**Background**

We build bagging lines for cocoa and other food powders. At the end of the line, our customers still stack 25 kg bags by hand. We need our own column palletizing robot with bag gripper, to stand between the bag infeed and two pallets. We expect to build 30 a year. Our works cuts, forms, welds, machines and paints. Foundries, moulders, printers, gear cutters, heat treaters and drive makers supply the rest.

**Goals**

- Stack filled bags of 600 x 360 mm, 120 to 150 mm thick, at 500 an hour, 16 hours a day.
- Put each bag within 10 mm of its place.
- Lay card slip sheets between the layers.
- Carry 120 kg at the wrist, gripper and load together.
- Reach bag centres from 950 to 1,700 mm off the turning axis, over at least 300 degrees of turn.
- Stack from a pallet top at 144 mm to a height of 2,300 mm.

**Constraints**

- The base fits a floor space of 1.2 x 1.2 m. Nothing stands higher than 4.5 m. The robot weighs at most 1.6 t.
- Bags are picked from a table 800 mm high, which we will build to suit the gripper.
- The gripper mounts on a flange to ISO 9409-1-125-6-M10.
- Supplies are 400 V three-phase and air at 6 bar. Control cabinet and fence are separate projects.
- The hall is dry, 5 to 40 °C, with fine food dust. Cleaning is by vacuum and cloth.
- ISO 10218 applies. If power or air fails, neither the arm nor a held bag may fall.
- Works cost is at most EUR 45,000 without the cabinet.

---

**1. The load at full stretch**

Arm masses are estimates: forearm and wrist 62 kg, carriage and inner arm 138 kg. With 120 kg at 1.9 m, the moment about the column is 9.81 x (120 x 1.9 + 62 x 1.4 + 138 x 0.45) = 3.7 kN m. The gripper takes about 75 kg of the 120, so a 25 kg bag leaves 20 kg spare.

**2. Turn the whole column and fold the arm**

- An arm hinged on a fixed column cannot pass behind it, so it misses the 300 degrees. Here the column turns 175 degrees each way.
- A single sliding beam would push 750 mm out at the back when drawn in from 1,700 to 950 mm, and sweep the other pallet.
- Two links of 850 and 1,050 mm reach 1,900 mm. Their joints turn about vertical axes, so no turning motor holds weight.

**3. A counterweighted screw lift**

Carriage, arms and load weigh about 320 kg, or 3.1 kN. That exceeds the lift drive's rated 2.25 kN. A counterweight of about 210 kg inside the column leaves 1.1 kN at rest; the motor's heat from starts and stops over two shifts is still to be worked out. A belt lift would be simpler, but a torn belt drops the arm.

The stroke is 2,400 mm. At 1 m/s the 50 x 100 mm screw turns at 600 rpm. Over 3,030 mm between bearings, with both ends held and a root of about 42 mm, the limit is 21.9 x 42 / 3,030² x 10⁷ = 1,000 rpm, with the usual margin included. A 60 mm lead would need all 1,000 rpm. Two bearings 100 mm apart hold the lower end against tilting.

**4. A column stiff enough for 10 mm**

The column is a 450 x 252 mm box of 6 mm S235. Its side walls alone give I = 2 x 6 x 450³ / 12 = 9.1 x 10⁷ mm⁴. With the carriage at the top, the column's slope lowers the wrist by about 1 mm, and its walls bear 3.7 x 10⁶ x 225 / (9.1 x 10⁷) = 9 MPa. The walls are longer than our laser's table, so they are sawn from wide flat.

Two size 35 rails carry four ball blocks, 330 mm apart in height. About 2.9 kN m acts at the rails: 2.9 / 0.33 / 2 = 4.4 kN a block at rest, and half as much again as the lift starts.

**5. Drives**

| Axis | Worst need | Peak available | Speed |
|---|---|---|---|
| Column | 600 kg m² x 3.7 rad/s² = 2.2 kN m | 2.94 kN m | 128 deg/s |
| Lift | 1.1 kN + 730 kg x 5 m/s² = 4.7 kN | 6.8 kN | 1,000 mm/s |
| Elbow | 165 kg m² x 6.5 rad/s² = 1.07 kN m | 1.85 kN m | 148 deg/s |
| Wrist | 8 kg m² x 21 rad/s² = 0.17 kN m | 0.28 kN m | 296 deg/s |

Inertias are estimates; the lift's 730 kg includes its turning parts. The drives cap the column's and elbow's peaks at what their reducers bear. If column and elbow start together at full stretch, the column adds 120 x 1.05 x 1.9 x 3.7 = 0.89 kN m at the elbow, and the elbow adds 120 x 1.05 x 1.9 x 6.5 = 1.56 kN m at the column. Both would pass their peaks, so the controller must lengthen both ramps.

- **Column:** 3 kW servo, 76/20 spur stage and hollow cycloidal reducer, 140:1 in all. A slewing ring takes the tilting moment.
- **Elbow:** 2 kW servo and 121:1 cycloidal reducer. A fork with a 6013 bearing steadies the forearm from below. Forearm and load tilt it with 1.57 kN m. Over the 171 mm between the bearings, that is at most 9.2 kN at rest, and half as much again as the lift starts.
- **Wrist:** 0.75 kW servo, 15:1 planetary gearbox and 80/20 spur stage. The spindle is hollow.

**6. Carry the bag from below**

Suction on dusty bags leaks, and a lost vacuum drops the bag. Two rows of seven 12 mm stainless tines swing under the bag instead. Shut, they leave 388 mm across for a 360 mm bag. With the hold-down plate raised there is 166 mm of height for 150 mm.

Bag and plate press with 245 + 390 = 635 N, or 45 N a tine. At 80 mm from the stem this gives 45 x 80 x 32 / (π x 12³) = 21 MPa. Each row needs 7 x 45 x 80 / 65 = 390 N at its lever; a 50 mm cylinder pushes with 1,180 N. The lift's start adds 25 x 5 = 125 N to the 635 N, a fifth more.

Four suction arms serve the slip sheets only. Their cups hang 118 mm below the shut tines and fold away for bags.

**7. Brakes, check valves and stops**

- Each servo has a brake. A 32 N m brake on the screw itself holds the load if the motor's belt breaks: 1,100 x 0.1 / (2π) = 17.5 N m.
- Without the counterweight the screw would need 50 N m, so the weight hangs on two 8 mm ropes.
- Check valves keep the tines shut when a two-channel valve dumps the air.
- Two shock absorbers of 330 J stand at each end of the lift. Padded stops limit the elbow, but that their 8 mm pads and welds take a runaway's 165 x 2.58² / 2 = 550 J must be worked out before release. The column's stop lever trails between two buffers, which allows nearly a full turn but does not yet hold a runaway.

**8. Dust, cables and hoses**

Bellows cover rails and screw, and the gear rooms are sealed. Covers, tines and fence rods are stainless 304.

Cables and the air hose rise through a 57 mm tube in the reducer and share the swing over 1.3 m of slack. They run up a duct in the back of the column, and an energy chain feeds the carriage. Its fixed run lies in a trough over the whole stroke. A conduit bridges the elbow. At the wrist a rotary union with slip rings passes air, signals and 24 V, so nothing twists there.

**Making, at 30 a year**

Patterns and dies would cost too much at this volume, so the cost aim decides for cut, folded and welded steel.

- **Column, pedestal, arms:** S235, cut, folded or rolled, then welded and stress relieved. Critical seats are milled or ground afterwards, so plates carry stock for it.
- **Gears, spindle, sheaves:** 42CrMo4, turned. Gears are hobbed, and their teeth induction hardened.
- **Wrist housing, gear case:** aluminium 6061, milled. Gripper plates are cut from the same alloy.
- **Covers, trough, tray:** stainless sheet, laser cut, most of it folded.
- **Counterweight:** flame-cut slabs on tie rods, with acetal shoes.
- **Bought:** servos, reducers, slewing ring, rails, ball screw, bearings, brake, belt, cylinders, valves, chain and bellows.

**Assembly**

1. Build drive, stop lever and slewing ring into the pedestal; anchor it.
2. Screw the rails to the column. Stand it on the reducer's spigot, and tighten the ring's outer screws last.
3. Fit the screw with its brake, then counterweight, head, motor, ropes and hood. Lay the cables in the duct and close it.
4. Fit carriage, inner arm and bellows, then elbow drive, forearm and wrist.
5. Lay the energy chain and the remaining cables.
6. Bolt on the bench-built gripper. Set the turning axes with a 7 mm gauge pin.

For service, one nipple greases the ball blocks and nut. The stop lever comes out through a hatch in the foot.

**Check against the brief**

- **Payload, 120 kg:** lift, drives and column bear it by the sums above, with longer ramps when column and elbow start together. Slewing ring, elbow and wrist bearings and welds are to be calculated and tested.
- **Bag size:** met; 14 mm free a side and 16 mm in height.
- **500 bags an hour:** to be tested. The planned cycle is 1.5 + 0.5 + 1.6 + 0.6 + 0.4 + 1.4 = 6.0 s, or 600 an hour. Slip sheets and longer ramps must fit into the 7.2 - 6.0 = 1.2 s a bag that this leaves.
- **16 hours a day:** to be tested for motor heat; the lives of screw, reducers, bearings, belt and ropes have yet to be calculated.
- **Within 10 mm:** to be tested. Beside a laid bag the tines must open above it, so a 150 mm bag drops about 190 mm. If it strays too far, the tines must be redrawn to open in less room.
- **Slip sheets:** reach met, cups down to 89 mm above the floor; grip to be tested.
- **Reach, 950 to 1,700 mm:** met, 823 to 1,900 mm. Past 130 degrees of elbow the gripper can hit the foot or the trough's stays, and with the lift low its suction arms can hit the foot inside about 910 mm, so the controller bars both zones.
- **Turn, 300 degrees:** met, 350.
- **Stack, 144 to 2,300 mm:** met. Opening tines pass 180 mm above the floor at the bottom; shut tines clear 2,607 mm at the top.
- **Table at 800 mm:** met, 2,069 - 800 = 1,269 mm down of 1,850. The table needs slots, since the tines swing 38 mm below its top.
- **Floor space and height:** met, 1.0 x 1.0 m and 4,025 mm to the top of the hood. With the lift at the top, the conduit over the elbow arches to about 4.1 m.
- **Mass, 1.6 t:** planned at 1.4 t, since the pieces add up to 1.38 t without cables, hoses and grease; to be weighed.
- **Flange and supplies:** met, six M10 on a 125 mm circle, 400 V motors and cylinders that need at most 6 bar.
- **Dust, temperature, cleaning by vacuum and cloth:** to be tested.
- **ISO 10218 and holding on failure:** missed, since the column's stop does not hold a runaway (see below) and the elbow's is not shown to. The rest is provided for and to be tested.
- **EUR 45,000:** not costed, which must be done before release. Welded plate, stock flats and catalogue drives serve it.

Weak spots:

- The column motor must be changed with the robot anchored, since a lifted robot could crush a fitter. Its 48 mm shaft comes free in the 58 mm below the motor, which at 130 mm wide, or 166 mm with its plugs, passes the 190 mm opening behind the connector plate; tilting it out past the cables is to be tried on the first robot.
- A runaway at full speed bends the stop lever. Lever, pin, buffers, their lugs and the foot's block must be sized to stop the column all the same, against 600 x 2.23² / 2 = 1,490 J and the drive's push, and tested at full speed and load. The model below does not have this stop yet, and must not be released for making until it does.
- If the screw's lower end holds less firmly than assumed, its limit falls to as little as 15.1 x 42 / 3,030² x 10⁷ = 690 rpm, with the usual margin included. That is still more than the 600 it runs at.

design.py (build123d, millimetres) builds the pieces and their assembly, and ends with product, the parts list, where each made piece names the folder of its shop programs. Its other words: bodies: what moves as one, the first standing still; joins: how the copies of a body hold; joints: a tree, each at 0 in the pose drawn; stops: copies that meet at the end of a range; loops: pins that close a linkage; couples: gears, screws, belts and cables; cables: drawn only; order: each copy with the way it comes from, and how far; show: about six seconds of the product at work; stands: false if it is held, hung or bolted down; mounted: what a wall, door or bench holds; slings: cloth or cord fast to two bodies; yearly: how many are made in a year; spec: the ratings, loads, sizes and flows of such a product; drives: what moves each axis; tools: tool points with their payload. Part 1 of 6:

FILE: design.py
"""Four-axis column palletizer with a tine gripper for 25 kg bags and suction arms for slip sheets."""

import functools
import math

from build123d import *


# ---- Axes and pose
ELBOW_R, FOREARM_L = 850, 1050
COLUMN_SWING, ELBOW_SWING, WRIST_SWING = 175, 138, 360  # each way
LIFT_DOWN, LIFT_UP = 1850, 550  # 2400 working stroke
SWITCH_TRIP, OVERRUN = 5, 15  # so far beyond each end of it the limit switch trips, and the shock absorbers are met
ELBOW_POSE, GRIPPER_POSE = 38.5, -29

# ---- Fasteners and fits
PITCH = {4: 0.7, 5: 0.8, 6: 1, 8: 1.25, 10: 1.5, 12: 1.75, 16: 2, 20: 2.5}
CLEAR = {4: 4.5, 5: 5.5, 6: 6.6, 8: 9, 10: 11, 12: 13.5, 16: 17.5, 20: 22}
CAP_HEAD = {4: (7, 3), 5: (8.5, 4), 6: (10, 5), 8: (13, 6), 10: (16, 8), 12: (18, 10)}  # across, key
BUTTON_HEAD = {4: (7.6, 2.5), 5: (9.5, 3), 6: (10.5, 4), 8: (14, 5), 10: (17.5, 6)}
KEYS = {19: (6, 2.8), 20: (6, 2.8), 24: (8, 3.3), 30: (8, 3.3), 35: (10, 3.3)}  # DIN 6885: width, depth in the hub
SLIP, RUN, TIGHT, LEAD_IN = 0.04, 0.1, 0.015, 0.5  # play of a pilot and of a running fit, off the shaft; interference of a bearing seat; lead-in chamfer
PLATE_T, COVER_T = 20, 1.5  # heavy plate; stainless covers
SEAT_T, WELD_STOCK, SKIM = 19.5, 1.5, 0.5  # ground plate; weldments are stress relieved, then large seats are milled so deep and small ones ground
FACED_T = SEAT_T - WELD_STOCK
BEARING_K5, DOWEL_PRESS = 0.01, 0.03  # a ground journal in a bearing's inner ring; a dowel's hole is reamed under size
SHIM_T = 2  # shims are ground to the height that is measured
ZERO_PIN, ZERO_COLUMN_R, ZERO_ELBOW_R, ZERO_WRIST_R = 7, 372, 59, 95  # a gauge pin through two reamed holes masters each turning axis
GREASE_PLUG, GREASE_THREAD_L, GREASE_WAY = 10, 10, 9  # M10 x 1; each grease room is filled from below until it runs out on top
# Every screw goes in with medium thread locker; those in a grease room, and the room's flanges, with anaerobic sealant

# ---- Servo motors: frame, length, pilot, bolt circle, screw, shaft, shaft length
MOTOR_3KW = (130, 225, 110, 145, 8, 24, 48)
MOTOR_3KW_SLOW = (180, 230, 114.3, 200, 12, 35, 79)
MOTOR_2KW = (100, 330, 95, 115, 8, 19, 45)
MOTOR_750W = (80, 155, 70, 90, 5, 19, 25)
MOTOR_FLANGE_T, MOTOR_COLLAR = 12, 6

# ---- Pedestal
FLOOR_W, FLOOR_OPENING, ANCHOR_AT = 1000, 640, 450
SHELL_AF, SHELL_T, SHELL_BEND = 700, 8, 20
GUSSET_L, GUSSET_H, GUSSET_T, GUSSET_TOE = 250, 290, 12, 25
DECK_D, FOOT_D, FOOT_TOP = 770, 770, 425
RING_D, RING_RACE, RING_BORE, RING_H, RING_STEP = 716, 644, 572, 56, 12  # four-point slewing ring, size 0644
RING_INNER_CIRCLE, RING_OUTER_CIRCLE, RING_DOWEL, RING_DOWEL_L, RING_NIPPLE_ANGLE = 598, 690, 10, 30, 60
FOOT_Z = FOOT_TOP - FACED_T
DECK_TOP = FOOT_Z - RING_H
DECK_Z = DECK_TOP - FACED_T
DECK_FACE, FOOT_FACE, SEAT_MARGIN = DECK_Z + SEAT_T, FOOT_TOP - SEAT_T, 4  # the plates between their sunk seats
SHELL_H = DECK_Z - PLATE_T
DOOR_W, DOOR_OPENING, DOOR_T, DOOR_Z = 240, 190, 4, 175  # connector plate at the back
SOCKET_L, SOCKET_W, SOCKET_X, AIR_INLET_D = 115, 44, 55, 20  # 16 B industrial sockets, holes 103 x 32
BASE_EARTH_Z, COLUMN_EARTH, CARRIAGE_EARTH_Z, FOREARM_EARTH, EARTH_LUG_L, EARTH_LUG_T = 68, (170, -70), 2584, (795, -12), 22, 1
DUMP_VALVE, DUMP_VALVE_AT, DUMP_COIL_H = (60, 50, 70), (0, -55), 30  # inside the connector plate
# Column stop: 0.7 degrees past the swing a block under the foot picks up a trailing lever, and 3 degrees on it lays it on a buffer.
# Block and lugs are welded on after the seats are milled. A runaway bends the lever, which is changed through the foot's hatch
STOP_R, STOP_BLOCK, STOP_LUG, STOP_BUFFER_R, STOP_BUFFER_D, STOP_BUFFER_H = 258, (40, 20, 45), (40, 20, 50), 200, 50, 40
TRAIL_R, TRAIL_L, TRAIL_HUB_R, TRAIL_T, TRAIL_SWING, TRAIL_PIN, TRAIL_PLAY = 160, 100, 20, 30, 9, 20, 0.25
STOP_BUFFER_Z = STOP_BUFFER_D / 2 + 1
FOOT_HATCH, FOOT_HATCH_Y, FOOT_HATCH_RIM, FOOT_HATCH_T = (70, 172), 230, (15, 10), 3  # the inner ring's screws pass under it too

# ---- Column drive: hardened spur stage and hollow cycloidal reducer of size 120C
BASE_RATIO, BASE_MODULE, BASE_WHEEL_Z, BASE_PINION_Z = 36.75, 2.5, 76, 20
BASE_CENTRES = BASE_MODULE * (BASE_WHEEL_Z + BASE_PINION_Z) / 2
BASE_CASE_D, BASE_CASE_PILOT, BASE_CASE_T, BASE_OUTPUT_D, BASE_SPIGOT, BASE_BORE = 250, 199, 28, 182, 100, 71
SUN_D, SLEEVE_D, SLEEVE_SPIGOT = 84, 104, 78
BASE_WHEEL_T, BASE_WHEEL_TOP, BASE_HUB_D, BASE_HUB_L = 22, DECK_Z - 4, 42, 17
CASE_H, CASE_FLOOR, CASE_R, CASE_NOSE_R, CASE_ROOM_R, CASE_NOSE_ROOM_R = 50, 22, 124, 90, 101, 60
CASE_SUMP_R, CASE_SUMP_FLOOR, CASE_DOWEL, CASE_DOWEL_L, DRAIN_AT, FILL_ANGLE, FILL_Z = 56, 16, 6, 24, (-80, 0), 45, 40
GREASE_OUTLET_R, GREASE_OUTLET_ANGLE = 62, 60  # up through the reducer's flange, the shim and the foot
MOTOR_SEAL, MOTOR_SEAL_GROOVE = (118, 2), (2.5, 1.55)  # O-ring on the motor's flange; width and depth of its groove
CASE_Z = DECK_Z - CASE_H
TUBE_D, TUBE_BORE, TUBE_L, TUBE_FLANGE, TUBE_FLANGE_T, TUBE_SEAL_D, TUBE_SEAL_T = 65, 57, 136, 100, 7, 80, 8
O_RING_BORE, O_RING_CORD, O_RING_GROOVE, O_RING_AT = 60, 3, 4.15, 7
O_RING_LEAD, O_RING_LEAD_ANGLE, O_RING_LEAD_R = 2.5, 20, (0.5, 2)  # lead-in of its seat to ISO 3601-2, rounded at the face and into the bore
BASE_BACKLASH = 0.12  # on each gear; 0.25 arcmin at the column

# ---- Column: wide flats, since the walls are longer than the laser's table and cannot be folded
COLUMN_DEPTH, COLUMN_INSIDE, WALL_T, COLUMN_TOP = 450, 240, 6, 3640
COLUMN_L, BACK_X, INSIDE_Y = COLUMN_TOP - FOOT_TOP, COLUMN_DEPTH / 2, COLUMN_INSIDE / 2
SIDE_Y, INNER_L = INSIDE_Y + WALL_T, COLUMN_L - PLATE_T
FRONT_WALL_X, WEB_X, WEB_T, WEB_WINDOW = -188, 122, 6, (150, 300)
BACK_BAR_W, COVER_SEAM = 25, 1480
PLUG_HOLE, SIDE_PLUGS = 20, [(-150, 3605), (-203, 1320)]
OUTLET_X, OUTLET_D, OUTLET_LEVELS = 175, 22, (2020, 2060, 2100, 2140)  # cables leave on the chain's side
RAIL_BAR_W, RAIL_BAR_T, RAIL_BAR_Y, RAIL_Y = 45, 22, 134.5, 140  # the rail's seat is cut into the bar and leaves a shoulder
TIE_BAR, TIE_BAR_X, TIE_BAR_LEVELS = (8, 30), 162, (820, 1820, 3300)  # the cables in the duct are tied to these
RAIL_W, RAIL_H, RAIL_PITCH, RAIL_HOLES, RAIL_SINK = 34, 29, 80, 40, 12  # size 35 profile rail
RAIL_L, RAIL_X = RAIL_PITCH * (RAIL_HOLES - 0.5), -BACK_X - SEAT_T
RAIL_BAR_L = RAIL_PITCH * RAIL_HOLES / 2  # two bars end to end under each rail, since the gantry mill's table is shorter than the column
RAIL_Z = COLUMN_TOP - RAIL_BAR_L - RAIL_L / 2
BLOCK_W, BLOCK_L, BLOCK_H, BLOCK_BOLTS, BLOCK_AT = 70, 112, 55, 25, 165
BELLOWS_FRONT, BELLOWS_BACK, BELLOWS_Y, BELLOWS_RIM, BELLOWS_TOP, SILL_T = -345, -235, 190, 17, 3990, 15
FOLD, SHUT_PLEAT, SLACK_PLEAT = 30, 3, 7  # a pleat opens to 52, and shuts to eight plies of 0.25 fabric and its 1 mm stiffener
# Pleats, those that hang open, and the pitch of those stacked below them. With the shock absorbers pushed home
# the lower bellows (163 to 2760 long) has 173 to 2703 of room, and the upper (172 to 2916) has 363 to 2893.
LOWER_PLEATS, UPPER_PLEATS = (53, 43, SHUT_PLEAT), (56, 13, SLACK_PLEAT)

# ---- Lift drive and counterweight
SCREW_X, SCREW_D, SCREW_LEAD, JOURNAL_D, DRIVE_END_D = -245, 50, 100, 40, 30  # the steep lead lets the long screw turn slowly
THRUST_D, THRUST_RACE, THRUST_T, THRUST_SEAT, LOCKNUT_D, LOCKNUT_T, SCREW_HOLE = 100, 58, 34, 102, 58, 22, 64  # the screw hangs from a flanged bearing 40 x 100
# Two spaced bearings 3008 hold the screw's lower end against tilting; they slide in their stool as the screw warms.
FLOAT_BEARING, FLOAT_BALL, FLOAT_SPAN, FLOAT = (40, 68, 21), 6, 100, 3
STOOL_D, STOOL_FLANGE_T, STOOL_NECK, STOOL_H, STOOL_HOLE, SCREW_SPACER_D = 104, 15, 79, 155, 7, 48
BRAKE_D, BRAKE_H, BRAKE_SEAT, BRAKE_END_D, BRAKE_LEAD_Y, BRAKE_LEAD_Z = 103, 80, 105, 24, 68, 460  # on the screw itself, it holds the load without the belt
BRAKE_Z = FOOT_TOP - SKIM
STOOL_Z = BRAKE_Z + BRAKE_H
FLOAT_Z = STOOL_Z + STOOL_H - FLOAT - FLOAT_BEARING[2] - FLOAT_SPAN
FLOAT_LEVELS = (FLOAT_Z, FLOAT_Z + FLOAT_SPAN)
NUT_D, NUT_L, NUT_FLANGE, NUT_FLATS, NUT_FLANGE_T = 80, 120, 120, 92, 20
BRACKET_Z, BRACKET_H, BRACKET_W, BRACKET_BACK = 2750, 50, 200, 52
# Two shock absorbers of 330 J at each end take the 420 J of a lift that runs in at full speed.
BUFFER_D, BUFFER_L, BUFFER_BODY, BUFFER_STROKE, BUFFER_RING, BUFFER_X, BUFFER_Y = 33, 189, 108, 50, (40, 6.5), -212, 80
LUG_L, LUG_W, LUG_T, LUG_BEHIND = 55, 68, 15, 120
DISTRIBUTOR, DISTRIBUTOR_Y, DISTRIBUTOR_REACH = (80, 16, 30), 167, 80  # its nipple stands out behind the carriage's far side
SWITCH_X, SWITCH_D, SWITCH_L, SWITCH_GAP = -205, 12, 55, 2
HEAD_FRONT, HEAD_Y, HEAD_TOP = -305, 124, COLUMN_TOP + PLATE_T
THRUST_Z = HEAD_TOP - SKIM
CHEEK_Y, CHEEK_T, CHEEK_LEDGE, MOTOR_PLATE_T, MOTOR_PLATE_L = 100, 15, 100, 12, MOTOR_3KW_SLOW[0]
BELT_PITCH, BELT_W, BELT_T, SCREW_PULLEY_Z, MOTOR_PULLEY_Z, PULLEY_W = 8, 30, 3, 48, 30, 38  # HTD 1000-8M
PULLEY_Z, PULLEY_HUB_D, LIFT_MOTOR_X, LEDGE_X = HEAD_TOP + THRUST_T + LOCKNUT_T + 2, 54, 98, -20
LIFT_MOTOR_Z = HEAD_TOP + CHEEK_LEDGE + MOTOR_PLATE_T
WASHER_D, WASHER_T = 40, 5
SHEAVE_X, SHEAVE_Z, SHEAVE_PITCH, SHEAVE_D, SHEAVE_T, ROPE_Y, ROPE_D, ROPE_GROOVE = -150, 3870, 240, 252, 24, 85, 8, 4.5
SHEAVE_BEARING, AXLE_D, CIRCLIP_GROOVE, CIRCLIP_T = (25, 52, 15), 32, (55, 2.15), 2  # 6205, DIN 472
TERMINAL_L, ROPE_TAKE_UP = 60, 25  # the studs at the carriage set both ropes to the same pull
WEIGHT_X, WEIGHT_Z, WEIGHT_L, WEIGHT_W, SLAB_T, SLABS, TIE_X, TIE_L = SHEAVE_X + SHEAVE_PITCH / 2, 1200, 280, 200, 50, 9, 115, 540
WEIGHT_H = SLABS * SLAB_T + 2 * PLATE_T
GUIDE_X, GUIDE_W, GUIDE_T, GUIDE_Z, SHOE_W, SHOE_T, SHOE_BOLT_Y = 40, 35, 10, 555, 40, 12, 55
REST_TOP = WEIGHT_Z - LIFT_UP - OVERRUN - BUFFER_STROKE - 10  # the rope nuts let the weight down these last 10 onto its rests
SHOE_SLEEVE, SHOE_HOLE, SHOE_WASHER_T, SHOE_PLAY = (8.4, 12), 12.5, 1.6, 1
GUIDE_SPACERS, GUIDE_SPACER_PITCH = 4, 990  # on each wall; they set both guides at one distance from the web
GUIDE_L, GUIDE_SPACER_L = COLUMN_TOP - PLATE_T - GUIDE_Z, WEB_X - GUIDE_X - GUIDE_T / 2
HOOD_TOP, CAP_T = 4025, 5

# ---- Carriage and energy chain
CARRIAGE_Z, CARRIAGE_W, CARRIAGE_H, CARRIAGE_X = 2770, 376, 480, RAIL_X - BLOCK_H
ROOT_X, ROOT_WINDOW, ARM_BOLT_Y, ARM_DOWEL = CARRIAGE_X - 2 * SEAT_T, (190, 390), 168, 10
FRAME_T, FRAME_LIP = 2, 34
JUNCTION, JUNCTION_Z, JUNCTION_PLUG_H = (150, 100, 70), 2645, 14  # its plugs face the elbow, right above the arm's hatch
CHAIN_X, CHAIN_W, CHAIN_T, CHAIN_R, CHAIN_PITCH, CHAIN_Y = -430, 110, 40, 125, 44, 57
CHAIN_FIXED_Z, CHAIN_MOVING_Z, CHAIN_LOOP_Z, CHAIN_PAD, CHAIN_CHEEK, CHAIN_PIN = 2230, 3090, 3480, 5, 2.5, 10
# The trough backs and flanks the whole fixed run and the root of the bow, up to the top of the lift
TROUGH_Z, TROUGH_L, TROUGH_W, TROUGH_LIP, STAY_T, STAY_LEVELS = 2200, 1650, 124, 45, 12, (2330, 2640, 3560)
TROUGH_Y, POST_Y = CHAIN_Y + CHAIN_R + CHAIN_T / 2 + CHAIN_PAD, CHAIN_Y - CHAIN_R - CHAIN_T / 2 - CHAIN_PAD
CHAIN_POST_H, CHAIN_POST_FOOT, CHAIN_POST_T = 153, 32, 3

# ---- Inner arm: x runs from the elbow toward the column
ARM_L, ARM_T, NOSE_R, ARM_TAPER = ELBOW_R + ROOT_X, 5, 118, 3.5
ARM_BOTTOM, ARM_DECK_Z, NOSE_TOP, ARM_TOP = CARRIAGE_Z - CARRIAGE_H / 2, 2700, 2870, 2990
CROWN_X, CROWN_R, CROWN_FOOT, ROOF_DROP, RIB_X = 230, 500, 15, 3, 108
PROW_X, PROW_R, PROW_ANGLE, SHOULDER_R = 190, 46, 30, 80
ARM_FLOOR_T, HATCH_X, HATCH = 15 - SKIM, 412, (170, 150)
FORK_R, FORK_L, FORK_W, FORK_DOWEL = 75, 315, 150, 8
GLAND_AT, GLAND_D, GLAND_H, CONDUIT_D, LID_HOLE = (398, 5), 40, 45, 34, 22
GLAND_LEAN, GLAND_STUB_D, GLAND_STUB_L, GLAND_STUB_WALL = 20, 70, 25, 3  # the conduit leans out from under the energy chain's bow

# ---- Elbow: cycloidal reducer of size 80N
ELBOW_RATIO, ELBOW_CASE_D, ELBOW_PILOT, ELBOW_CASE_T, ELBOW_OUTPUT_D, ELBOW_SPIGOT, ELBOW_SUN = 121, 189, 160, 25, 140, 50, 18
ELBOW_CASE_Z, ELBOW_SEAT, HUB_TOP = ARM_DECK_Z + FACED_T, 196, 2690
ADAPTER_Z, ADAPTER_TOP, ADAPTER_D, ADAPTER_FLANGE_T, ADAPTER_SKIRT = ELBOW_CASE_Z + ELBOW_CASE_T, NOSE_TOP - 2, 150, 36, 26
HUB_D, HUB_ROOM, HUB_FLOOR, FORK_BEARING = 130, 94, 44, (65, 100, 18)  # 6013
STUB_FLANGE, STUB_FLANGE_T, STUB_PILOT, STUB_SHOULDER, STUB_BORE = 110, 12, 40, 18, 24
STUB_Z = ARM_BOTTOM + SHIM_T
ELBOW_VENT_AT = (-25, 60)
ELBOW_STOP_ANGLE, ELBOW_STOP_R, ELBOW_STOP, ELBOW_PAD = ELBOW_SWING + 0.5, 145, (40, 25, 17), (40, 8, 16)  # the forearm clears arm and chain to 140

# ---- Forearm: x runs from the elbow toward the wrist
FORE_T, FORE_Y, CHEEKS_Y, FLARE, FORE_END, CHEEKS_END = 5, 70, 100, (735, 815), 860, 1100
FORE_BOTTOM, FORE_TOP, NECK_BOTTOM, NECK_TOP = 2548, 2680, 2730, 2875
BACK_LINE = [(285, FORE_TOP, 300), (585, NECK_TOP, 450)]
BELLY_LINE = [(285, FORE_BOTTOM, 420), (610, NECK_BOTTOM, 400)]
HUB_SEAT_H = STUB_Z + STUB_SHOULDER + FORK_BEARING[2] - FORE_BOTTOM
TRAY_FROM, TRAY_W, TRAY_H, TRAY_T, TRAY_GLAND_X, TRAY_BOLTS = 255, 66, 28, 3, 292, (740, 835)

# ---- Wrist: x from the wrist axis; planetary gearbox and hardened spur stage inside
WRIST_RATIO, WRIST_MODULE, WRIST_WHEEL_Z, WRIST_PINION_Z, WRIST_GEAR_T, WRIST_HUB_D, WRIST_HUB_L = 15, 2, 80, 20, 20, 34, 12
WRIST_BACKLASH = 0.04  # on each gear, once it is hardened; 3.5 arcmin at the wrist
WRIST_CENTRES = WRIST_MODULE * (WRIST_WHEEL_Z + WRIST_PINION_Z) / 2
HOUSING_BACK, HOUSING_FRONT, HOUSING_H, GEAR_ROOM_H, GEAR_ROOM_R, PINION_ROOM_R = -165, 105, 105, 32, 85, 44
CHEEK_PLAY, HOUSING_CHAMFER, CHEEK_DOWEL, CHEEK_DOWEL_L = 0.2, 1, 8, 20  # the screws draw the cheeks in
HOUSING_Y, HOUSING_TOP = CHEEKS_Y - FORE_T - CHEEK_PLAY, NECK_BOTTOM + HOUSING_H
WRIST_PLUG, WRIST_FILL_X, WRIST_VENT_Z = 8, -132, 26  # M8 x 1
UNION_D, UNION_H, UNION_CAP_D, UNION_THREAD, UNION_TAB_X, UNION_TAB_T, UNION_SPACER = 56, 70, 62, 14, 75, 2, 40  # nothing twists in the spindle
PLANET_D, PLANET_L, PLANET_PILOT, PLANET_SHAFT, PLANET_SHAFT_L, PLANET_Z = 80, 88, 60, 20, 38, NECK_BOTTOM + 42
WRIST_BEARING, BEARING_GAP, BEARING_SHOULDER = (50, 80, 16), 35, 72  # 7010
SPINDLE_COLLAR, COLLAR_T, SPINDLE_SEAT, SPINDLE_BORE, SPINDLE_NUT_D, SPINDLE_NUT_T, SPINDLE_RELIEF, SPINDLE_UNDERCUT = 115, 20, 60, 32, 68, 14, 3.15, 2.4
WRIST_GEAR_Z, WRIST_BEARING_Z = NECK_BOTTOM + 4, HOUSING_TOP - BEARING_GAP - 2 * WRIST_BEARING[2]
PAN_T, WRIST_SEAL_D, WRIST_SEAL_T, RETAINER_D, RETAINER_T = 10, 135, 9, 116, 6
FLANGE_D, FLANGE_T, FLANGE_PILOT, FLANGE_RECESS, FLANGE_DOWEL = 160, 20, 80, 8, 10  # ISO 9409-1-125-6-M10
FLANGE_SINK, FLANGE_SINK_D = 9, 15  # the spindle's screws lie below its face
FLANGE_Z = WRIST_GEAR_Z - COLLAR_T - FLANGE_T
BOX_BACK, BOX_FRONT, BOX_TOP = -55, 150, 2968

# ---- Gripper: x along the bag, y across it
NECK_W, NECK_T, NECK_BORE, POST_D, POST_AT = 210, 15, 72, 35, 85
GRIP_Z, GRIP_T, GRIP_L, GRIP_W, GRIP_NOTCH, GRIP_OPENING = 2490, 10, 640, 630, 220, 160
GRIP_TOP = GRIP_Z + GRIP_T
SPACER, SPACER_X, SPACER_Y, SPACER_BOLT = (70, 80, 65), 184, 240, 25
SIDE_PLATE_Y, SIDE_PLATE_T = (170, 295), 12
SIDE_PLATE_Z = GRIP_Z - SPACER[2] - SIDE_PLATE_T
TINES, TINE_PITCH, TINE_D, TINE_DROP, TINE_TOP, TINE_TOE, TINE_BEND, TINE_TIP, TINE_OPEN = 7, 94, 12, 222, 18, 115, 25, 2.5, 54
COMB_Y, COMB_Z, COMB_D, HANGER_X, HANGER_W, HANGER_T, HANGER_BOLT = 200, 2285, 30, 292, 50, 25, 14
BUSH_D, BUSH_FLANGE, BUSH_FLANGE_T, COMB_PLAY = 34, 42, 2, 0.3
COMB_HALF = HANGER_X + HANGER_T + BUSH_FLANGE_T + COMB_PLAY
FENCE_Y, FENCE_D, FENCE_L, FENCE_TIE, FENCE_TIE_Z = 238, 16, 340, (6, 12), 2320
LEVER_X, LEVER_L, LEVER_T, PIN_D, EYE_BUSH, EYE_R, CLEVIS_W = 118, 65, 10, 12, 14, 14, 30
CLEVIS_GAP = 12.2  # as the cylinder is sold; it takes stay and lever as rolled, and the lever where it is welded
BUSH_PRESS = 0.08
RAM_PIVOT, RAM_W, RAM_BORE, RAM_ROD, RAM_STROKE, RAM_BODY = (-134, 2365), 64, 50, 20, 50, (27, 183)  # barrel of ISO 15552
PRESS_X, PRESS_BODY, PRESS_Z, PRESS_STROKE, PRESS_BORE, PRESS_ROD, PRESS_ROD_Y, YOKE_T = 218, (42, 86, 315), 2315, 250, 25, 16, 22, 12
PRESS_ANGLE, PRESS_ANGLE_T = 80, 8
PAD_Z, PAD_T, PAD_L, PAD_W, NOTCH_W, NOTCH_DEPTH, PAD_SINK = 1985, 6, 540, 365, 42, 102, 13.5  # the notches pass the shut tines
SWING_X, SWING_Z, SWING_D, SWING_END, SWING_UNIT_Y, SWING_PIN = 290, 2575, 16, 15, 280, 4
SWING_UNIT, SWING_FOLD = (60, 50, 150), (68, 60)  # near and far pair
SWING_ARM_Y = (-410, 345)  # each shaft has a long and a short end, so that the 52 mm cups fold past each other in planes 65 apart
SWING_L = SWING_ARM_Y[1] - SWING_ARM_Y[0] + 2 * SWING_END
CLAMP, SUCKER_OFFSET, SUCKER_D, SUCKER_WALL, SUCKER_UP, SUCKER_DOWN, CUP_D, CUP_L = (50, 25, 30), 20, 12, 2.5, 35, 600, 52, 50
FITTING_D, FITTING_THREAD, FITTING_STUD, FITTING_UP = 14, 8, 8, 18
ISLAND, ISLAND_AT = (150, 70, 60), (20, -265)
INPUTS, INPUTS_AT, INPUT_PORTS = (250, 40, 30), (0, 265), 12
EJECTOR, EJECTOR_AT = (60, 25, 35), (235, -150)
REGULATOR_AT, PHOTOCELL_AT, PHOTOCELL_D = (-110, -280), (0, 140), 18

UP, DOWN, LEFT, RIGHT, NEAR, FAR = (0, 0, 1), (0, 0, -1), (-1, 0, 0), (1, 0, 0), (0, -1, 0), (0, 1, 0)
STANDING, HANGING = (Align.CENTER, Align.CENTER, Align.MIN), (Align.CENTER, Align.CENTER, Align.MAX)
BOTH = (-1, 1)


# ======================================================================== patterns


def polar(r, angle, x=0, y=0):
    return x + r * math.cos(math.radians(angle)), y + r * math.sin(math.radians(angle))


def circle_of(d, count, start=0, x=0, y=0):
    return [polar(d / 2, start + 360 * k / count, x, y) for k in range(count)]


def corners(dx, dy, x=0, y=0):
    return [(x + i * dx, y + j * dy) for i in BOTH for j in BOTH]


def row(count, pitch):
    return [(k - (count - 1) / 2) * pitch for k in range(count)]


def level(points, z):
    return [(x, y, z) for x, y in points]


def opposed(points):
    """The points and their twins half a turn away."""
    return [*points, *((-x, -y) for x, y in points)]


def motor_bolts(motor, x=0, y=0):
    return circle_of(motor[3], 4, 45, x, y)


def unit_bolts(size, x=0, y=0):
    """The two mounting holes under a bought block."""
    return [(x + i * (size[0] / 2 - 10), y) for i in BOTH]


ANCHORS = [(i * ANCHOR_AT, j * ANCHOR_AT) for i in (-1, 0, 1) for j in (-1, 0, 1) if i or j]
DOOR_BOLTS = corners(DOOR_W / 2 - 12, DOOR_W / 2 - 12)
SOCKET_BOLTS = corners(SOCKET_W / 2 - 6, SOCKET_L / 2 - 6)
RING_INNER_BOLTS, RING_OUTER_BOLTS = circle_of(RING_INNER_CIRCLE, 24, 7.5), circle_of(RING_OUTER_CIRCLE, 24, 7.5)
RING_DOWELS, GREASE_OUTLET = circle_of(RING_INNER_CIRCLE, 2), polar(GREASE_OUTLET_R, GREASE_OUTLET_ANGLE)
RING_NIPPLES = [((*polar(RING_D / 2, angle), (RING_STEP + RING_H) / 2), (*polar(1, angle), 0)) for angle in (RING_NIPPLE_ANGLE, RING_NIPPLE_ANGLE + 180)]
FOOT_HATCH_BOLTS = corners((FOOT_HATCH[0] + FOOT_HATCH_RIM[0]) / 2, FOOT_HATCH[1] / 2 - 18, 0, FOOT_HATCH_Y)
DECK_SEATS = [(RING_BORE - SEAT_MARGIN, RING_RACE + SEAT_MARGIN), (0, BASE_CASE_D + SEAT_MARGIN)]
FOOT_SEATS = [(RING_RACE - SEAT_MARGIN, RING_D + SEAT_MARGIN), (0, BASE_OUTPUT_D + SEAT_MARGIN)]
BASE_CASE_BOLTS, BASE_OUTPUT_BOLTS = circle_of(233, 12, 15), circle_of(150, 12, 15)
BASE_WHEEL_BOLTS, TUBE_BOLTS = circle_of(91, 6), circle_of(84, 4, 45)
GEAR_CASE_BOLTS = [*(polar(113, a) for a in (150, 210, 270, 330, 30)), *(polar(77, a, y=BASE_CENTRES) for a in (0, 90, 180))]
CASE_DOWELS = opposed([(113, 0)])
THRUST_BOLTS, STOOL_BOLTS = circle_of(80, 4, 45), circle_of(90, 4, 45)
NUT_BOLTS = opposed([polar(50, a) for a in (55, 90, 125)])
BRACKET_BOLTS = corners(64, 12.5)
HEAD_BOLTS = [(x, j * y) for x, y in ((-203, 62), (170, 78)) for j in BOTH]
MOTOR_PLATE_BOLTS = corners(50, CHEEK_Y + CHEEK_T / 2, LIFT_MOTOR_X)
CAP_BOLTS = [(x, j * (CHEEK_Y + CHEEK_T / 2)) for x in (-212, -190) for j in BOTH]
HOOD_BOLTS = row(3, 170)
RAIL_BOLTS = [RAIL_PITCH * (k + 0.25) for k in range(RAIL_HOLES)]
COVER_SPANS = {"lower": (FOOT_TOP + 1, COVER_SEAM - 1, 3), "upper": (COVER_SEAM + 1, COLUMN_TOP, 5)}
COVER_BOLTS = {name: [low + 50 + k * (high - low - 100) / (count - 1) for k in range(count)] for name, (low, high, count) in COVER_SPANS.items()}
BLOCK_SPOTS = corners(RAIL_Y, BLOCK_AT)
BLOCK_SCREWS = [p for x, y in BLOCK_SPOTS for p in corners(BLOCK_BOLTS, BLOCK_BOLTS, x, y)]
ARM_BOLTS, ARM_DOWELS = corners(ARM_BOLT_Y, 95) + corners(ARM_BOLT_Y, 222), [(i * ARM_BOLT_Y, 0) for i in BOTH]
CARRIAGE_COVER_BOLTS, FRAME_BOLTS = row(2, 240), row(2, 160)
JUNCTION_BOLTS = corners(JUNCTION[0] / 2 + 8, JUNCTION[1] / 2 - 10)
JUNCTION_PLUGS = [*((x, 22, 18) for x in row(4, 38)), *((x, -22, d) for x, d in zip(row(3, 50), (18, 26, 26)))]  # x, y, diameter: the trunks' are M23
DISTRIBUTOR_BOLTS = unit_bolts(DISTRIBUTOR)
CHAIN_BOLTS, CHAIN_BOLT_UP, CHAIN_PINS, STAY_BOLTS = row(2, 70), 20, row(2, 20), (-15, 35)
CHAIN_POST_BOLTS = [(x, -CHAIN_POST_FOOT + 12) for x in row(2, 60)]
FORK_BOLTS = [(x, j * 38) for x in (204, 236, 268, 300) for j in BOTH]
FORK_DOWELS = [(FORK_BOLTS[k][0], 0) for k in (0, -1)]
STUB_BOLTS, LID_BOLTS, LID_CABLES = circle_of(90, 4, 45), circle_of(130, 4), [(88, j * 32) for j in BOTH]
ELBOW_CASE_BOLTS = circle_of(174, 16, 11.25)
ARM_DRAINS = [(x, j * 90) for x in (80, 140) for j in BOTH]  # what leaks in round the elbow motor runs out on each side of the rib
HUB_BOLTS = [polar(37, 120 * k + a) for k in range(3) for a in (-30, 0, 30)]
CHEEK_BOLTS = [(x, z) for x in (-88, 32) for z in (42, 86)]
CHEEK_DOWELS = [(low[0], (low[1] + high[1]) / 2) for low, high in zip(CHEEK_BOLTS[::2], CHEEK_BOLTS[1::2])]
PLANET_BOLTS, RETAINER_BOLTS, SPINDLE_BOLTS = circle_of(70, 4, 45), circle_of(96, 4, 45), circle_of(100, 6, 15)
PAN_BOLTS = [(x, j * 82) for x in (-150, -75, 80) for j in BOTH]
BOX_BOLTS = [(80, z) for z in (45, 90)]
FLANGE_BOLTS, FLANGE_DOWEL_AT = circle_of(125, 6), polar(62.5, 30)
POSTS = corners(POST_AT, POST_AT)
SPACER_BOLTS = [(i * SPACER_X, SPACER_Y + j * SPACER_BOLT) for i in BOTH for j in BOTH]
HANGER_BOLTS = corners(HANGER_X + HANGER_T / 2, HANGER_BOLT, 0, COMB_Y)
TINE_SPOTS, FENCE_SPOTS = row(TINES, TINE_PITCH), [(x, FENCE_Y) for x in row(TINES - 1, TINE_PITCH)]
RAM_STAY_BOLTS = [(LEVER_X, RAM_PIVOT[0] + y) for y in (0, 31, 62)]
PRESS_FACE_X = PRESS_X - PRESS_BODY[0] / 2
PRESS_ANGLE_BOLTS, PRESS_BOLT_LEVELS = [(PRESS_FACE_X - 40, j * 26) for j in BOTH], (22, 68)
PAD_BOLTS = [(PRESS_X, j * PRESS_ROD_Y) for j in BOTH]
SWING_BOLTS = [p for j in BOTH for p in unit_bolts(SWING_UNIT, SWING_X, j * SWING_UNIT_Y)]
SWING_HUB_Y = -SWING_UNIT_Y + SWING_UNIT[1] / 2 + 9
REGULATOR = (44, 44, 50)
UNIT_BOLTS = [*unit_bolts(ISLAND, *ISLAND_AT), *unit_bolts(INPUTS, *INPUTS_AT), *opposed(unit_bolts(EJECTOR, *EJECTOR_AT)), *unit_bolts(REGULATOR, *REGULATOR_AT)]
ROPE_X = SHEAVE_X - SHEAVE_PITCH / 2
BRACKET_ENDS = (BRACKET_Z - LIFT_DOWN, BRACKET_Z + BRACKET_H + LIFT_UP)
BUFFER_LEVELS = [z + way * OVERRUN for z, way in zip(BRACKET_ENDS, BOTH)]
SWITCH_LEVELS = [z + way * (SWITCH_TRIP + SWITCH_D / 2) for z, way in zip(BRACKET_ENDS, BOTH)]
RAM_PIN = polar(LEVER_L, 90 + TINE_OPEN, COMB_Y, COMB_Z)
RAM_L = math.dist(RAM_PIN, RAM_PIVOT)


# ======================================================================== sketches and features


def outline(points, plane=Plane.XY):
    """A closed sketch through corners (x, y), or (x, y, radius) where they are rounded."""
    spots = [Vector(p[0], p[1]) for p in points]
    ends = []
    for k, point in enumerate(points):
        here = spots[k]
        back, ahead = (spots[k - 1] - here).normalized(), (spots[(k + 1) % len(spots)] - here).normalized()
        radius, half = point[2] if len(point) > 2 else 0, math.radians(back.get_angle(ahead)) / 2
        reach = radius / math.tan(half)
        crest = here + (back + ahead).normalized() * (radius / math.sin(half) - radius) if radius else None
        ends.append((here + back * reach, crest, here + ahead * reach))
    with BuildSketch(plane) as sketch:
        with BuildLine():
            for k, (start, crest, end) in enumerate(ends):
                if (start - ends[k - 1][2]).length > 1e-6:
                    Line(ends[k - 1][2], start)
                if crest:
                    ThreePointArc(start, crest, end)
        make_face()
    return sketch.sketch


def beside(points, gap):
    """An open line of corners, moved to its left by gap."""
    ways = [(Vector(b[0], b[1]) - Vector(a[0], a[1])).normalized() for a, b in zip(points, points[1:])]
    moved = []
    for point, a, b in zip(points, [ways[0], *ways], [*ways, ways[-1]]):
        shift = Vector(-a.Y - b.Y, a.X + b.X) * gap / (1 + a.dot(b))
        radius = [point[2] - gap * math.copysign(1, a.cross(b).Z)] if len(point) > 2 else []
        moved.append((point[0] + shift.X, point[1] + shift.Y, *radius))
    return moved


def folded(points, t, plane=Plane.XY):
    """The section of a sheet that lies to the left of a line of corners."""
    return outline(points + beside(points, t)[::-1], plane)


def mirrored(points):
    """A line of corners, and its way back on the other side of the x axis."""
    return points + [(p[0], -p[1], *p[2:]) for p in points[::-1] if p[1]]


def half_section(steps, edge=LEAD_IN):
    """The sketch to revolve, from corners (diameter, z) counter-clockwise; outside corners get a chamfer."""
    spots = [Vector(d / 2, z) for d, z in steps]
    points = []
    for k, here in enumerate(spots):
        back, ahead = (spots[k - 1] - here).normalized(), (spots[(k + 1) % len(spots)] - here).normalized()
        sharp = here.X > 0 and ahead.cross(back).Z > 0.99
        points += [here + back * edge, here + ahead * edge] if sharp and edge else [here]
    return outline([(p.X, p.Y) for p in points], Plane.XZ)


def ring_section(bore, d, low, high, edge=LEAD_IN):
    return half_section([(bore, low), (d, low), (d, high), (bore, high)], edge)


def tooth_gaps(module, teeth, backlash, plane):
    """The gaps of an involute spur gear of 20 degrees, with a gap on the x axis."""
    pitch_r, pressure = module * teeth / 2, math.radians(20)
    base_r, root_r, out_r = pitch_r * math.cos(pressure), pitch_r - 1.25 * module, pitch_r + 1.2 * module
    start_r = max(base_r, root_r)

    def flank(r, side):
        roll = math.acos(min(base_r / r, 1))
        half = (math.pi * module / 2 + backlash) / 2 / pitch_r + math.tan(roll) - roll - math.tan(pressure) + pressure
        return polar(r, side * math.degrees(half))

    with BuildSketch() as gap:
        with BuildLine():
            for side in BOTH:
                Spline([flank(start_r + (out_r - start_r) * (k / 5) ** 1.5, side) for k in range(6)])
                if root_r < start_r:
                    Line(flank(root_r, side), flank(start_r, side))
            Line(flank(root_r, -1), flank(root_r, 1))
            Line(flank(out_r, -1), flank(out_r, 1))
        make_face()
    with BuildSketch(plane) as gaps:
        with PolarLocations(0, teeth):
            add(gap.sketch)
    return gaps.sketch


def facing(points, way):
    return [Plane(p, z_dir=way).location for p in points]


def holes(points, d):
    with Locations(*points):
        Circle(d / 2, mode=Mode.SUBTRACT)


def drill(points, way, d, depth):
    """Holes into the face that looks along way."""
    with Locations(*facing(points, way)):
        Cylinder(d / 2, depth, align=HANGING, mode=Mode.SUBTRACT)


def tap(points, way, size, depth, reamed=False):
    """Blind threads or reamed holes, with the drill's run-out and point."""
    core, deep = (size - 0.25, depth + 0.5) if reamed else (size - PITCH[size], depth + 3 * PITCH[size])
    with BuildPart() as tool:
        revolve(half_section([(0, -deep - 0.3 * core), (core, -deep), (core, -depth), (size, -depth), (size, 0), (0, 0)], 0), Axis.Z)
    with Locations(*facing(points, way)):
        add(tool.part, mode=Mode.SUBTRACT)


def grease_port(point, way, depth):
    """The thread of a plug or nipple, and the drilled way behind it."""
    drill([point], way, GREASE_PLUG, GREASE_THREAD_L)
    drill([point], way, GREASE_WAY, depth)


def block(x0, x1, y0, y1, z0, z1, mode=Mode.ADD):
    with Locations(((x0 + x1) / 2, (y0 + y1) / 2, (z0 + z1) / 2)):
        Box(abs(x1 - x0), abs(y1 - y0), abs(z1 - z0), mode=mode)


def keyway(shaft, low, high):
    width, depth = KEYS[shaft]
    block(0, shaft / 2 + depth, -width / 2, width / 2, low, high, Mode.SUBTRACT)


def key(shaft, low, high):
    width, depth = KEYS[shaft]
    block(0, shaft / 2 + depth - 0.3, (SLIP - width) / 2, (width - SLIP) / 2, low, high)


# ======================================================================== pedestal and column drive


def make_floor_plate():
    with BuildPart() as plate:
        with BuildSketch():
            RectangleRounded(FLOOR_W, FLOOR_W, 30)
            holes([(0, 0)], FLOOR_OPENING)
            holes(ANCHORS, CLEAR[20])
        extrude(amount=PLATE_T)
    return plate.part


def shell_section():
    """Half of the eight-sided pedestal, on the +y side."""
    bends = [(*polar(SHELL_AF / 2 / math.cos(math.radians(22.5)), 22.5 + 45 * k), SHELL_BEND) for k in range(4)]
    return folded([(SHELL_AF / 2, 0), *bends, (-SHELL_AF / 2, 0)], SHELL_T)


def make_pedestal_front():
    with BuildPart() as shell:
        extrude(shell_section(), SHELL_H)
        with BuildSketch(Plane.XZ.rotated((0, 0, 45)).offset(-SHELL_AF / 2)):
            with Locations((-70, SHELL_H - 55)):
                SlotOverall(50, 14, rotation=90)  # vent
        extrude(amount=SHELL_T, mode=Mode.SUBTRACT)
    return shell.part


def make_pedestal_back():
    with BuildPart() as shell:
        extrude(shell_section(), SHELL_H)
        with BuildSketch(Plane.XZ.offset(-SHELL_AF / 2)):
            with Locations((0, DOOR_Z - PLATE_T)):
                RectangleRounded(DOOR_OPENING, DOOR_OPENING, 15)
                with Locations(*DOOR_BOLTS, (0, BASE_EARTH_Z - DOOR_Z)):
                    Circle(6 / 2)
        extrude(amount=SHELL_T, mode=Mode.SUBTRACT)
    return shell.part


def make_gusset():
    with BuildPart() as gusset:
        extrude(outline([(0, 0), (GUSSET_L, 0), (GUSSET_L - 40, GUSSET_TOE), (GUSSET_TOE, GUSSET_H), (0, GUSSET_H)]), GUSSET_T)
    return gusset.part


def make_deck():
    """Both seats are milled in one clamping; the slewing ring's dowels are reamed from the reducer's bore, which makes the two coaxial."""
    with BuildPart() as deck:
        with BuildSketch():
            Circle(DECK_D / 2)
            holes([(0, 0)], BASE_CASE_PILOT)
            holes(RING_INNER_BOLTS, 12)
            holes(RING_DOWELS, RING_DOWEL - DOWEL_PRESS)
            holes(BASE_CASE_BOLTS, 10)
            holes(GEAR_CASE_BOLTS, 8)
            holes(CASE_DOWELS, CASE_DOWEL - DOWEL_PRESS)
            holes([(-TRAIL_R, 0)], 16)
            holes([(0, ZERO_COLUMN_R)], ZERO_PIN)
        extrude(amount=SEAT_T)
        for inner, outer in DECK_SEATS:
            revolve(ring_section(inner, outer, FACED_T, SEAT_T, 0), Axis.Z, mode=Mode.SUBTRACT)
    return deck.part


def make_deck_stop():
    """The trailing lever; its flanks taper by its swing, so that they land flat on the buffers."""
    taper = math.radians(TRAIL_SWING)
    apex = TRAIL_HUB_R / math.sin(taper)
    with BuildPart() as lever:
        with BuildSketch():
            Circle(TRAIL_HUB_R)
            add(outline(mirrored([(TRAIL_L, (apex - TRAIL_L) * math.tan(taper), 4), polar(TRAIL_HUB_R, 90 - TRAIL_SWING)])))
            holes([(0, 0)], TRAIL_PIN)
        extrude(amount=TRAIL_T)
    return lever.part


def make_stop_lug():
    with BuildPart() as lug:
        Box(*STOP_LUG, align=STANDING)
        drill([(0, STOP_LUG[1] / 2, STOP_BUFFER_Z)], FAR, 10, STOP_LUG[1])
    return lug.part


def make_stop_block():
    with BuildPart() as stop:
        Box(*STOP_BLOCK, align=STANDING)
    return stop.part


def shim(bore, d, bolts, screw, ways=()):
    with BuildPart() as ring:
        with BuildSketch():
            Circle(d / 2)
            holes([(0, 0)], bore + 0.5)
            holes(bolts, CLEAR[screw])
            if ways:
                holes(ways, GREASE_WAY)
        extrude(amount=SHIM_T)
    return ring.part


def make_output_shim():
    """Brings the reducer's flange to the slewing ring's height"""
    return shim(BASE_SPIGOT, BASE_OUTPUT_D, BASE_OUTPUT_BOLTS, 12, [GREASE_OUTLET])

def make_connector_plate():
    with BuildPart() as plate:
        with BuildSketch():
            RectangleRounded(DOOR_W, DOOR_W, 8)
            holes(DOOR_BOLTS + unit_bolts(DUMP_VALVE, *DUMP_VALVE_AT), CLEAR[6])
            holes([(0, 0)], AIR_INLET_D + 0.5)
            for side in BOTH:
                holes([(x + side * SOCKET_X, y) for x, y in SOCKET_BOLTS], 4)
                with Locations((side * SOCKET_X, 0)):
                    RectangleRounded(SOCKET_W - 8, SOCKET_L - 29, 3, mode=Mode.SUBTRACT)
        extrude(amount=DOOR_T)
    return plate.part


def make_gear_case():
    """Holds the grease of the spur stage and carries the column's motor"""
    seat, (face_r, bore_r) = TUBE_D / 2, O_RING_LEAD_R
    mouth = seat + O_RING_LEAD * math.tan(math.radians(O_RING_LEAD_ANGLE))
    with BuildPart() as case:
        with BuildSketch():
            lean = math.degrees(math.asin((CASE_R - CASE_NOSE_R) / BASE_CENTRES))
            Circle(CASE_R)
            with Locations((0, BASE_CENTRES)):
                Circle(CASE_NOSE_R)
            Polygon(polar(CASE_R, lean), polar(CASE_NOSE_R, lean, y=BASE_CENTRES), polar(CASE_NOSE_R, 180 - lean, y=BASE_CENTRES), polar(CASE_R, 180 - lean), align=None)
            holes([(0, 0)], TUBE_D)
            holes([(0, BASE_CENTRES)], MOTOR_3KW[2])
            holes(GEAR_CASE_BOLTS, CLEAR[8])
        extrude(amount=CASE_H)
        with BuildSketch(Plane.XY.offset(CASE_FLOOR)):
            Circle(CASE_ROOM_R)
            with Locations((0, BASE_CENTRES)):
                Circle(CASE_NOSE_ROOM_R)
        extrude(amount=CASE_H, mode=Mode.SUBTRACT)
        drill([(0, 0, CASE_FLOOR)], UP, 2 * CASE_SUMP_R, CASE_FLOOR - CASE_SUMP_FLOOR)  # room for the wheel's screws
        lead_in = [(0, -1), (mouth + 1, -1), (mouth + 1, 0), (mouth, 0, face_r), (seat, O_RING_LEAD, bore_r), (seat, O_RING_AT), (0, O_RING_AT)]
        revolve(outline(lead_in, Plane.XZ), Axis.Z, mode=Mode.SUBTRACT)  # the tube's O-ring comes in from below
        with BuildSketch():
            with Locations((0, BASE_CENTRES)):
                Circle((sum(MOTOR_SEAL) + MOTOR_SEAL_GROOVE[0]) / 2)
                Circle((sum(MOTOR_SEAL) - MOTOR_SEAL_GROOVE[0]) / 2, mode=Mode.SUBTRACT)
        extrude(amount=MOTOR_SEAL_GROOVE[1], mode=Mode.SUBTRACT)
        tap(level(motor_bolts(MOTOR_3KW, y=BASE_CENTRES), 0), DOWN, 8, 15)  # blind, as are the tube's
        tap(level(TUBE_BOLTS, 0), DOWN, 5, 10.5)
        tap(level(CASE_DOWELS, CASE_H), UP, CASE_DOWEL, 12, reamed=True)
        drill([(*DRAIN_AT, 0)], DOWN, GREASE_PLUG, CASE_FLOOR)
        drill([(*polar(CASE_NOSE_R, FILL_ANGLE, y=BASE_CENTRES), FILL_Z)], (*polar(1, FILL_ANGLE), 0), GREASE_PLUG, CASE_NOSE_R - CASE_NOSE_ROOM_R + 1)
    return case.part


def make_cable_tube():
    """Leads the cables through the reducer's grease"""
    d, groove = TUBE_D - SLIP, O_RING_GROOVE
    with BuildPart() as tube:
        revolve(half_section([(TUBE_BORE, -TUBE_FLANGE_T), (TUBE_FLANGE, -TUBE_FLANGE_T), (TUBE_FLANGE, 0), (d, 0), (d, TUBE_L), (TUBE_BORE, TUBE_L)], 1), Axis.Z)
        revolve(ring_section(O_RING_BORE, TUBE_D, O_RING_AT - groove / 2, O_RING_AT + groove / 2, 0), Axis.Z, mode=Mode.SUBTRACT)
        drill(level(TUBE_BOLTS, 0), UP, CLEAR[5], TUBE_FLANGE_T)
    return tube.part


def make_base_wheel():
    with BuildPart() as wheel:
        revolve(ring_section(SLEEVE_SPIGOT, BASE_MODULE * (BASE_WHEEL_Z + 2), 0, BASE_WHEEL_T), Axis.Z)
        extrude(tooth_gaps(BASE_MODULE, BASE_WHEEL_Z, BASE_BACKLASH, Plane.XY), BASE_WHEEL_T, mode=Mode.SUBTRACT)
        drill(level(BASE_WHEEL_BOLTS, 0), DOWN, CLEAR[6], BASE_WHEEL_T)
    return wheel.part


def make_base_pinion():
    bore, tip, top = MOTOR_3KW[5], BASE_MODULE * (BASE_PINION_Z + 2), BASE_HUB_L + BASE_WHEEL_T + 2
    with BuildPart() as pinion:
        revolve(half_section([(bore, 0), (BASE_HUB_D, 0), (BASE_HUB_D, BASE_HUB_L), (tip, BASE_HUB_L), (tip, top), (bore, top)]), Axis.Z)
        extrude(tooth_gaps(BASE_MODULE, BASE_PINION_Z, BASE_BACKLASH, Plane.XY.offset(BASE_HUB_L)), top, mode=Mode.SUBTRACT)
        keyway(bore, 0, top)
        drill([(-BASE_HUB_D / 2, 0, BASE_HUB_L / 2)], LEFT, 6, BASE_HUB_D / 2)
    return pinion.part


# ======================================================================== column


def make_foot():
    """Only the reducer centres it; the outer ring's screws have play, and are tightened last."""
    with BuildPart() as foot:
        with BuildSketch():
            Circle(FOOT_D / 2)
            holes([(0, 0)], BASE_SPIGOT)
            holes(RING_OUTER_BOLTS + BASE_OUTPUT_BOLTS, CLEAR[12])
            holes([COLUMN_EARTH, *((SCREW_X + x, y) for x, y in STOOL_BOLTS)], 6)
            holes([GREASE_OUTLET], GREASE_PLUG)
            holes([(0, ZERO_COLUMN_R)], ZERO_PIN)
            holes(FOOT_HATCH_BOLTS, 5)
            with Locations((0, FOOT_HATCH_Y)):
                RectangleRounded(*FOOT_HATCH, 20, mode=Mode.SUBTRACT)
        extrude(amount=SEAT_T)
        for inner, outer in FOOT_SEATS:
            revolve(ring_section(inner, outer, 0, WELD_STOCK, 0), Axis.Z, mode=Mode.SUBTRACT)
        drill([(SCREW_X, 0, SEAT_T)], UP, BRAKE_SEAT, SKIM)  # stands the screw's brake and stool square to the rails
    return foot.part


def make_foot_hatch():
    with BuildPart() as hatch:
        with BuildSketch():
            with Locations((0, FOOT_HATCH_Y)):
                RectangleRounded(*(size + 2 * rim for size, rim in zip(FOOT_HATCH, FOOT_HATCH_RIM)), 10)
            holes(FOOT_HATCH_BOLTS, CLEAR[5])
        extrude(amount=FOOT_HATCH_T)
    return hatch.part


def make_column_side():
    with BuildPart() as side:
        Box(COLUMN_DEPTH, WALL_T, COLUMN_L, align=STANDING)
        drill([(x, -WALL_T / 2, z - FOOT_TOP) for x, z in SIDE_PLUGS], NEAR, PLUG_HOLE, WALL_T)
    return side.part


def make_column_chain_side():
    with BuildPart() as side:
        Box(COLUMN_DEPTH, WALL_T, COLUMN_L, align=STANDING)
        drill([(OUTLET_X, WALL_T / 2, z - FOOT_TOP) for z in OUTLET_LEVELS], FAR, OUTLET_D, WALL_T)
        drill([(SWITCH_X, WALL_T / 2, z - FOOT_TOP) for z in SWITCH_LEVELS], FAR, SWITCH_D, WALL_T)
    return side.part


def make_column_front():
    with BuildPart() as wall:
        Box(WALL_T, COLUMN_INSIDE, INNER_L, align=STANDING)
        drill([(-WALL_T / 2, BRAKE_LEAD_Y, BRAKE_LEAD_Z - FOOT_TOP)], LEFT, OUTLET_D, WALL_T)
    return wall.part


def make_column_web():
    """Closes the column's box and parts the counterweight from the cable duct"""
    with BuildPart() as web:
        with BuildSketch():
            Rectangle(COLUMN_INSIDE, INNER_L / 2)
            with Locations(*[(0, y) for y in row(3, 615)]):
                RectangleRounded(*WEB_WINDOW, 40, mode=Mode.SUBTRACT)
        extrude(amount=WEB_T)
    return web.part


def make_rail_bar():
    """x = 0 is the rail's seat, and y = 0 its middle. Both seats and shoulders are milled and ground on the welded column."""
    middle, half = RAIL_BAR_Y - RAIL_Y, RAIL_BAR_L / 2
    with BuildPart() as bar:
        block(SEAT_T - RAIL_BAR_T, SEAT_T, middle - RAIL_BAR_W / 2, middle + RAIL_BAR_W / 2, -half, half)
        block(-RAIL_BAR_T, 0, -RAIL_W / 2, RAIL_BAR_W, -half, half, Mode.SUBTRACT)
        drill([(0, 0, z) for z in row(RAIL_HOLES // 2, RAIL_PITCH)], LEFT, 8, SEAT_T)
    return bar.part


def make_back_bar():
    with BuildPart() as bar:
        Box(WALL_T, BACK_BAR_W, INNER_L, align=STANDING)
        drill([(WALL_T / 2, 0, z - FOOT_TOP) for levels in COVER_BOLTS.values() for z in levels], RIGHT, 5, WALL_T)
    return bar.part


def make_tie_bar():
    with BuildPart() as bar:
        Box(TIE_BAR[0], COLUMN_INSIDE, TIE_BAR[1])
    return bar.part


def make_weight_guide():
    with BuildPart() as guide:
        Box(GUIDE_T, GUIDE_W, GUIDE_L, align=STANDING)
    return guide.part


def make_guide_spacer():
    """Lies on the wall against the web, whose seam skips it; the guide is clamped to its other end and stitch welded"""
    with BuildPart() as spacer:
        Box(GUIDE_SPACER_L, *TIE_BAR)
    return spacer.part


def make_weight_rest():
    with BuildPart() as rest:
        Box(GUIDE_T, GUIDE_W, REST_TOP - FOOT_TOP, align=STANDING)
    return rest.part


def make_top_frame():
    with BuildPart() as frame:
        with BuildSketch():
            with Locations((-COVER_T / 2, 0)):
                Rectangle(COLUMN_DEPTH - COVER_T, COLUMN_INSIDE)
            with Locations((WEIGHT_X, 0)):
                RectangleRounded(WEIGHT_L + 10, WEIGHT_W + 6, 6, mode=Mode.SUBTRACT)
            with Locations((OUTLET_X + 10, 0)):
                RectangleRounded(50, 110, 10, mode=Mode.SUBTRACT)
            holes([(SCREW_X, 0)], SCREW_HOLE)
            holes(HEAD_BOLTS, 12)
        extrude(amount=PLATE_T)
    return frame.part


def make_buffer_lug():
    """Welded into the corner of the front wall and a side wall, which is its origin."""
    bar_x, bar_y = 1 - BACK_X - FRONT_WALL_X, RAIL_BAR_Y - RAIL_BAR_W / 2 - INSIDE_Y - 2  # a notch clears the rail bar
    with BuildPart() as lug:
        with BuildSketch():
            add(outline([(0, 0), (bar_x, 0), (bar_x, bar_y, 3), (-LUG_L, bar_y, 10), (-LUG_L, -LUG_W, 15), (0, -LUG_W)]))
            holes([(BUFFER_X - FRONT_WALL_X, BUFFER_Y - INSIDE_Y)], BUFFER_D + 0.5)
        extrude(amount=LUG_T / 2, both=True)
    return lug.part


def make_bellows_sill():
    with BuildPart() as sill:
        with BuildSketch():
            add(outline(mirrored([(BELLOWS_FRONT, BELLOWS_Y), (BELLOWS_BACK, BELLOWS_Y), (BELLOWS_BACK, BELLOWS_Y - BELLOWS_RIM), (RAIL_X - 45, BELLOWS_Y - BELLOWS_RIM, 10), (RAIL_X - 45, 70, 10), (SCREW_X - 62, 45, 10)])))
            holes(RING_OUTER_BOLTS, 24)
        extrude(amount=SILL_T)
    return sill.part


def make_trough_stay():
    back = TROUGH_Y + FRAME_T
    tip = CHAIN_X + STAY_BOLTS[0] - 12
    with BuildPart() as stay:
        extrude(outline([(-90, SIDE_Y), (-90, back + 45, 60), (tip + 90, back + 45, 60), (tip, back + 24), (tip, back), (-190, back, 15), (-190, SIDE_Y)]), STAY_T)
        tap([(CHAIN_X + x, back, STAY_T / 2) for x in STAY_BOLTS], NEAR, 6, 12)
    return stay.part


def make_chain_trough():
    half, bend = TROUGH_W / 2, 2 * FRAME_T
    with BuildPart() as trough:
        extrude(folded([(half, -TROUGH_LIP), (half, FRAME_T, bend), (-half, FRAME_T, bend), (-half, -TROUGH_LIP)], FRAME_T), TROUGH_L)
        drill([(x, 0, z + STAY_T / 2 - TROUGH_Z) for x in STAY_BOLTS for z in STAY_LEVELS], NEAR, CLEAR[6], FRAME_T)
        drill([(x, 0, CHAIN_FIXED_Z + CHAIN_BOLT_UP - TROUGH_Z) for x in CHAIN_BOLTS], NEAR, CLEAR[6], FRAME_T)
    return trough.part


def back_cover(name):
    low, high, _ = COVER_SPANS[name]
    with BuildPart() as cover:
        with BuildSketch():
            with Locations((0, (high - low) / 2)):
                RectangleRounded(COLUMN_INSIDE - 2, high - low, 2)
            holes([(j * (INSIDE_Y - BACK_BAR_W / 2), z - low) for z in COVER_BOLTS[name] for j in BOTH], CLEAR[5])
        extrude(amount=COVER_T)
    return cover.part


def make_lower_back_cover():
    return back_cover("lower")


def make_upper_back_cover():
    return back_cover("upper")


# ======================================================================== column head and counterweight


def make_head_plate():
    with BuildPart() as plate:
        with BuildSketch():
            add(outline(mirrored([(HEAD_FRONT, HEAD_Y, 20), (BACK_X - 5, HEAD_Y, 3), (BACK_X - 5, 55, 3), (OUTLET_X - 15, 55, 10)])))
            holes([(SCREW_X, 0)], SCREW_HOLE)
            holes([(SCREW_X + x, y) for x, y in THRUST_BOLTS], 8)
            holes(corners(SHEAVE_PITCH / 2, ROPE_Y, SHEAVE_X), 22)
            holes(HEAD_BOLTS, CLEAR[12])
        extrude(amount=PLATE_T)
        drill([(SCREW_X, 0, PLATE_T)], UP, THRUST_SEAT, SKIM)
        for side in BOTH:
            tap([(x, side * HEAD_Y, PLATE_T / 2) for x in HOOD_BOLTS], (0, side, 0), 5, 11)
    return plate.part
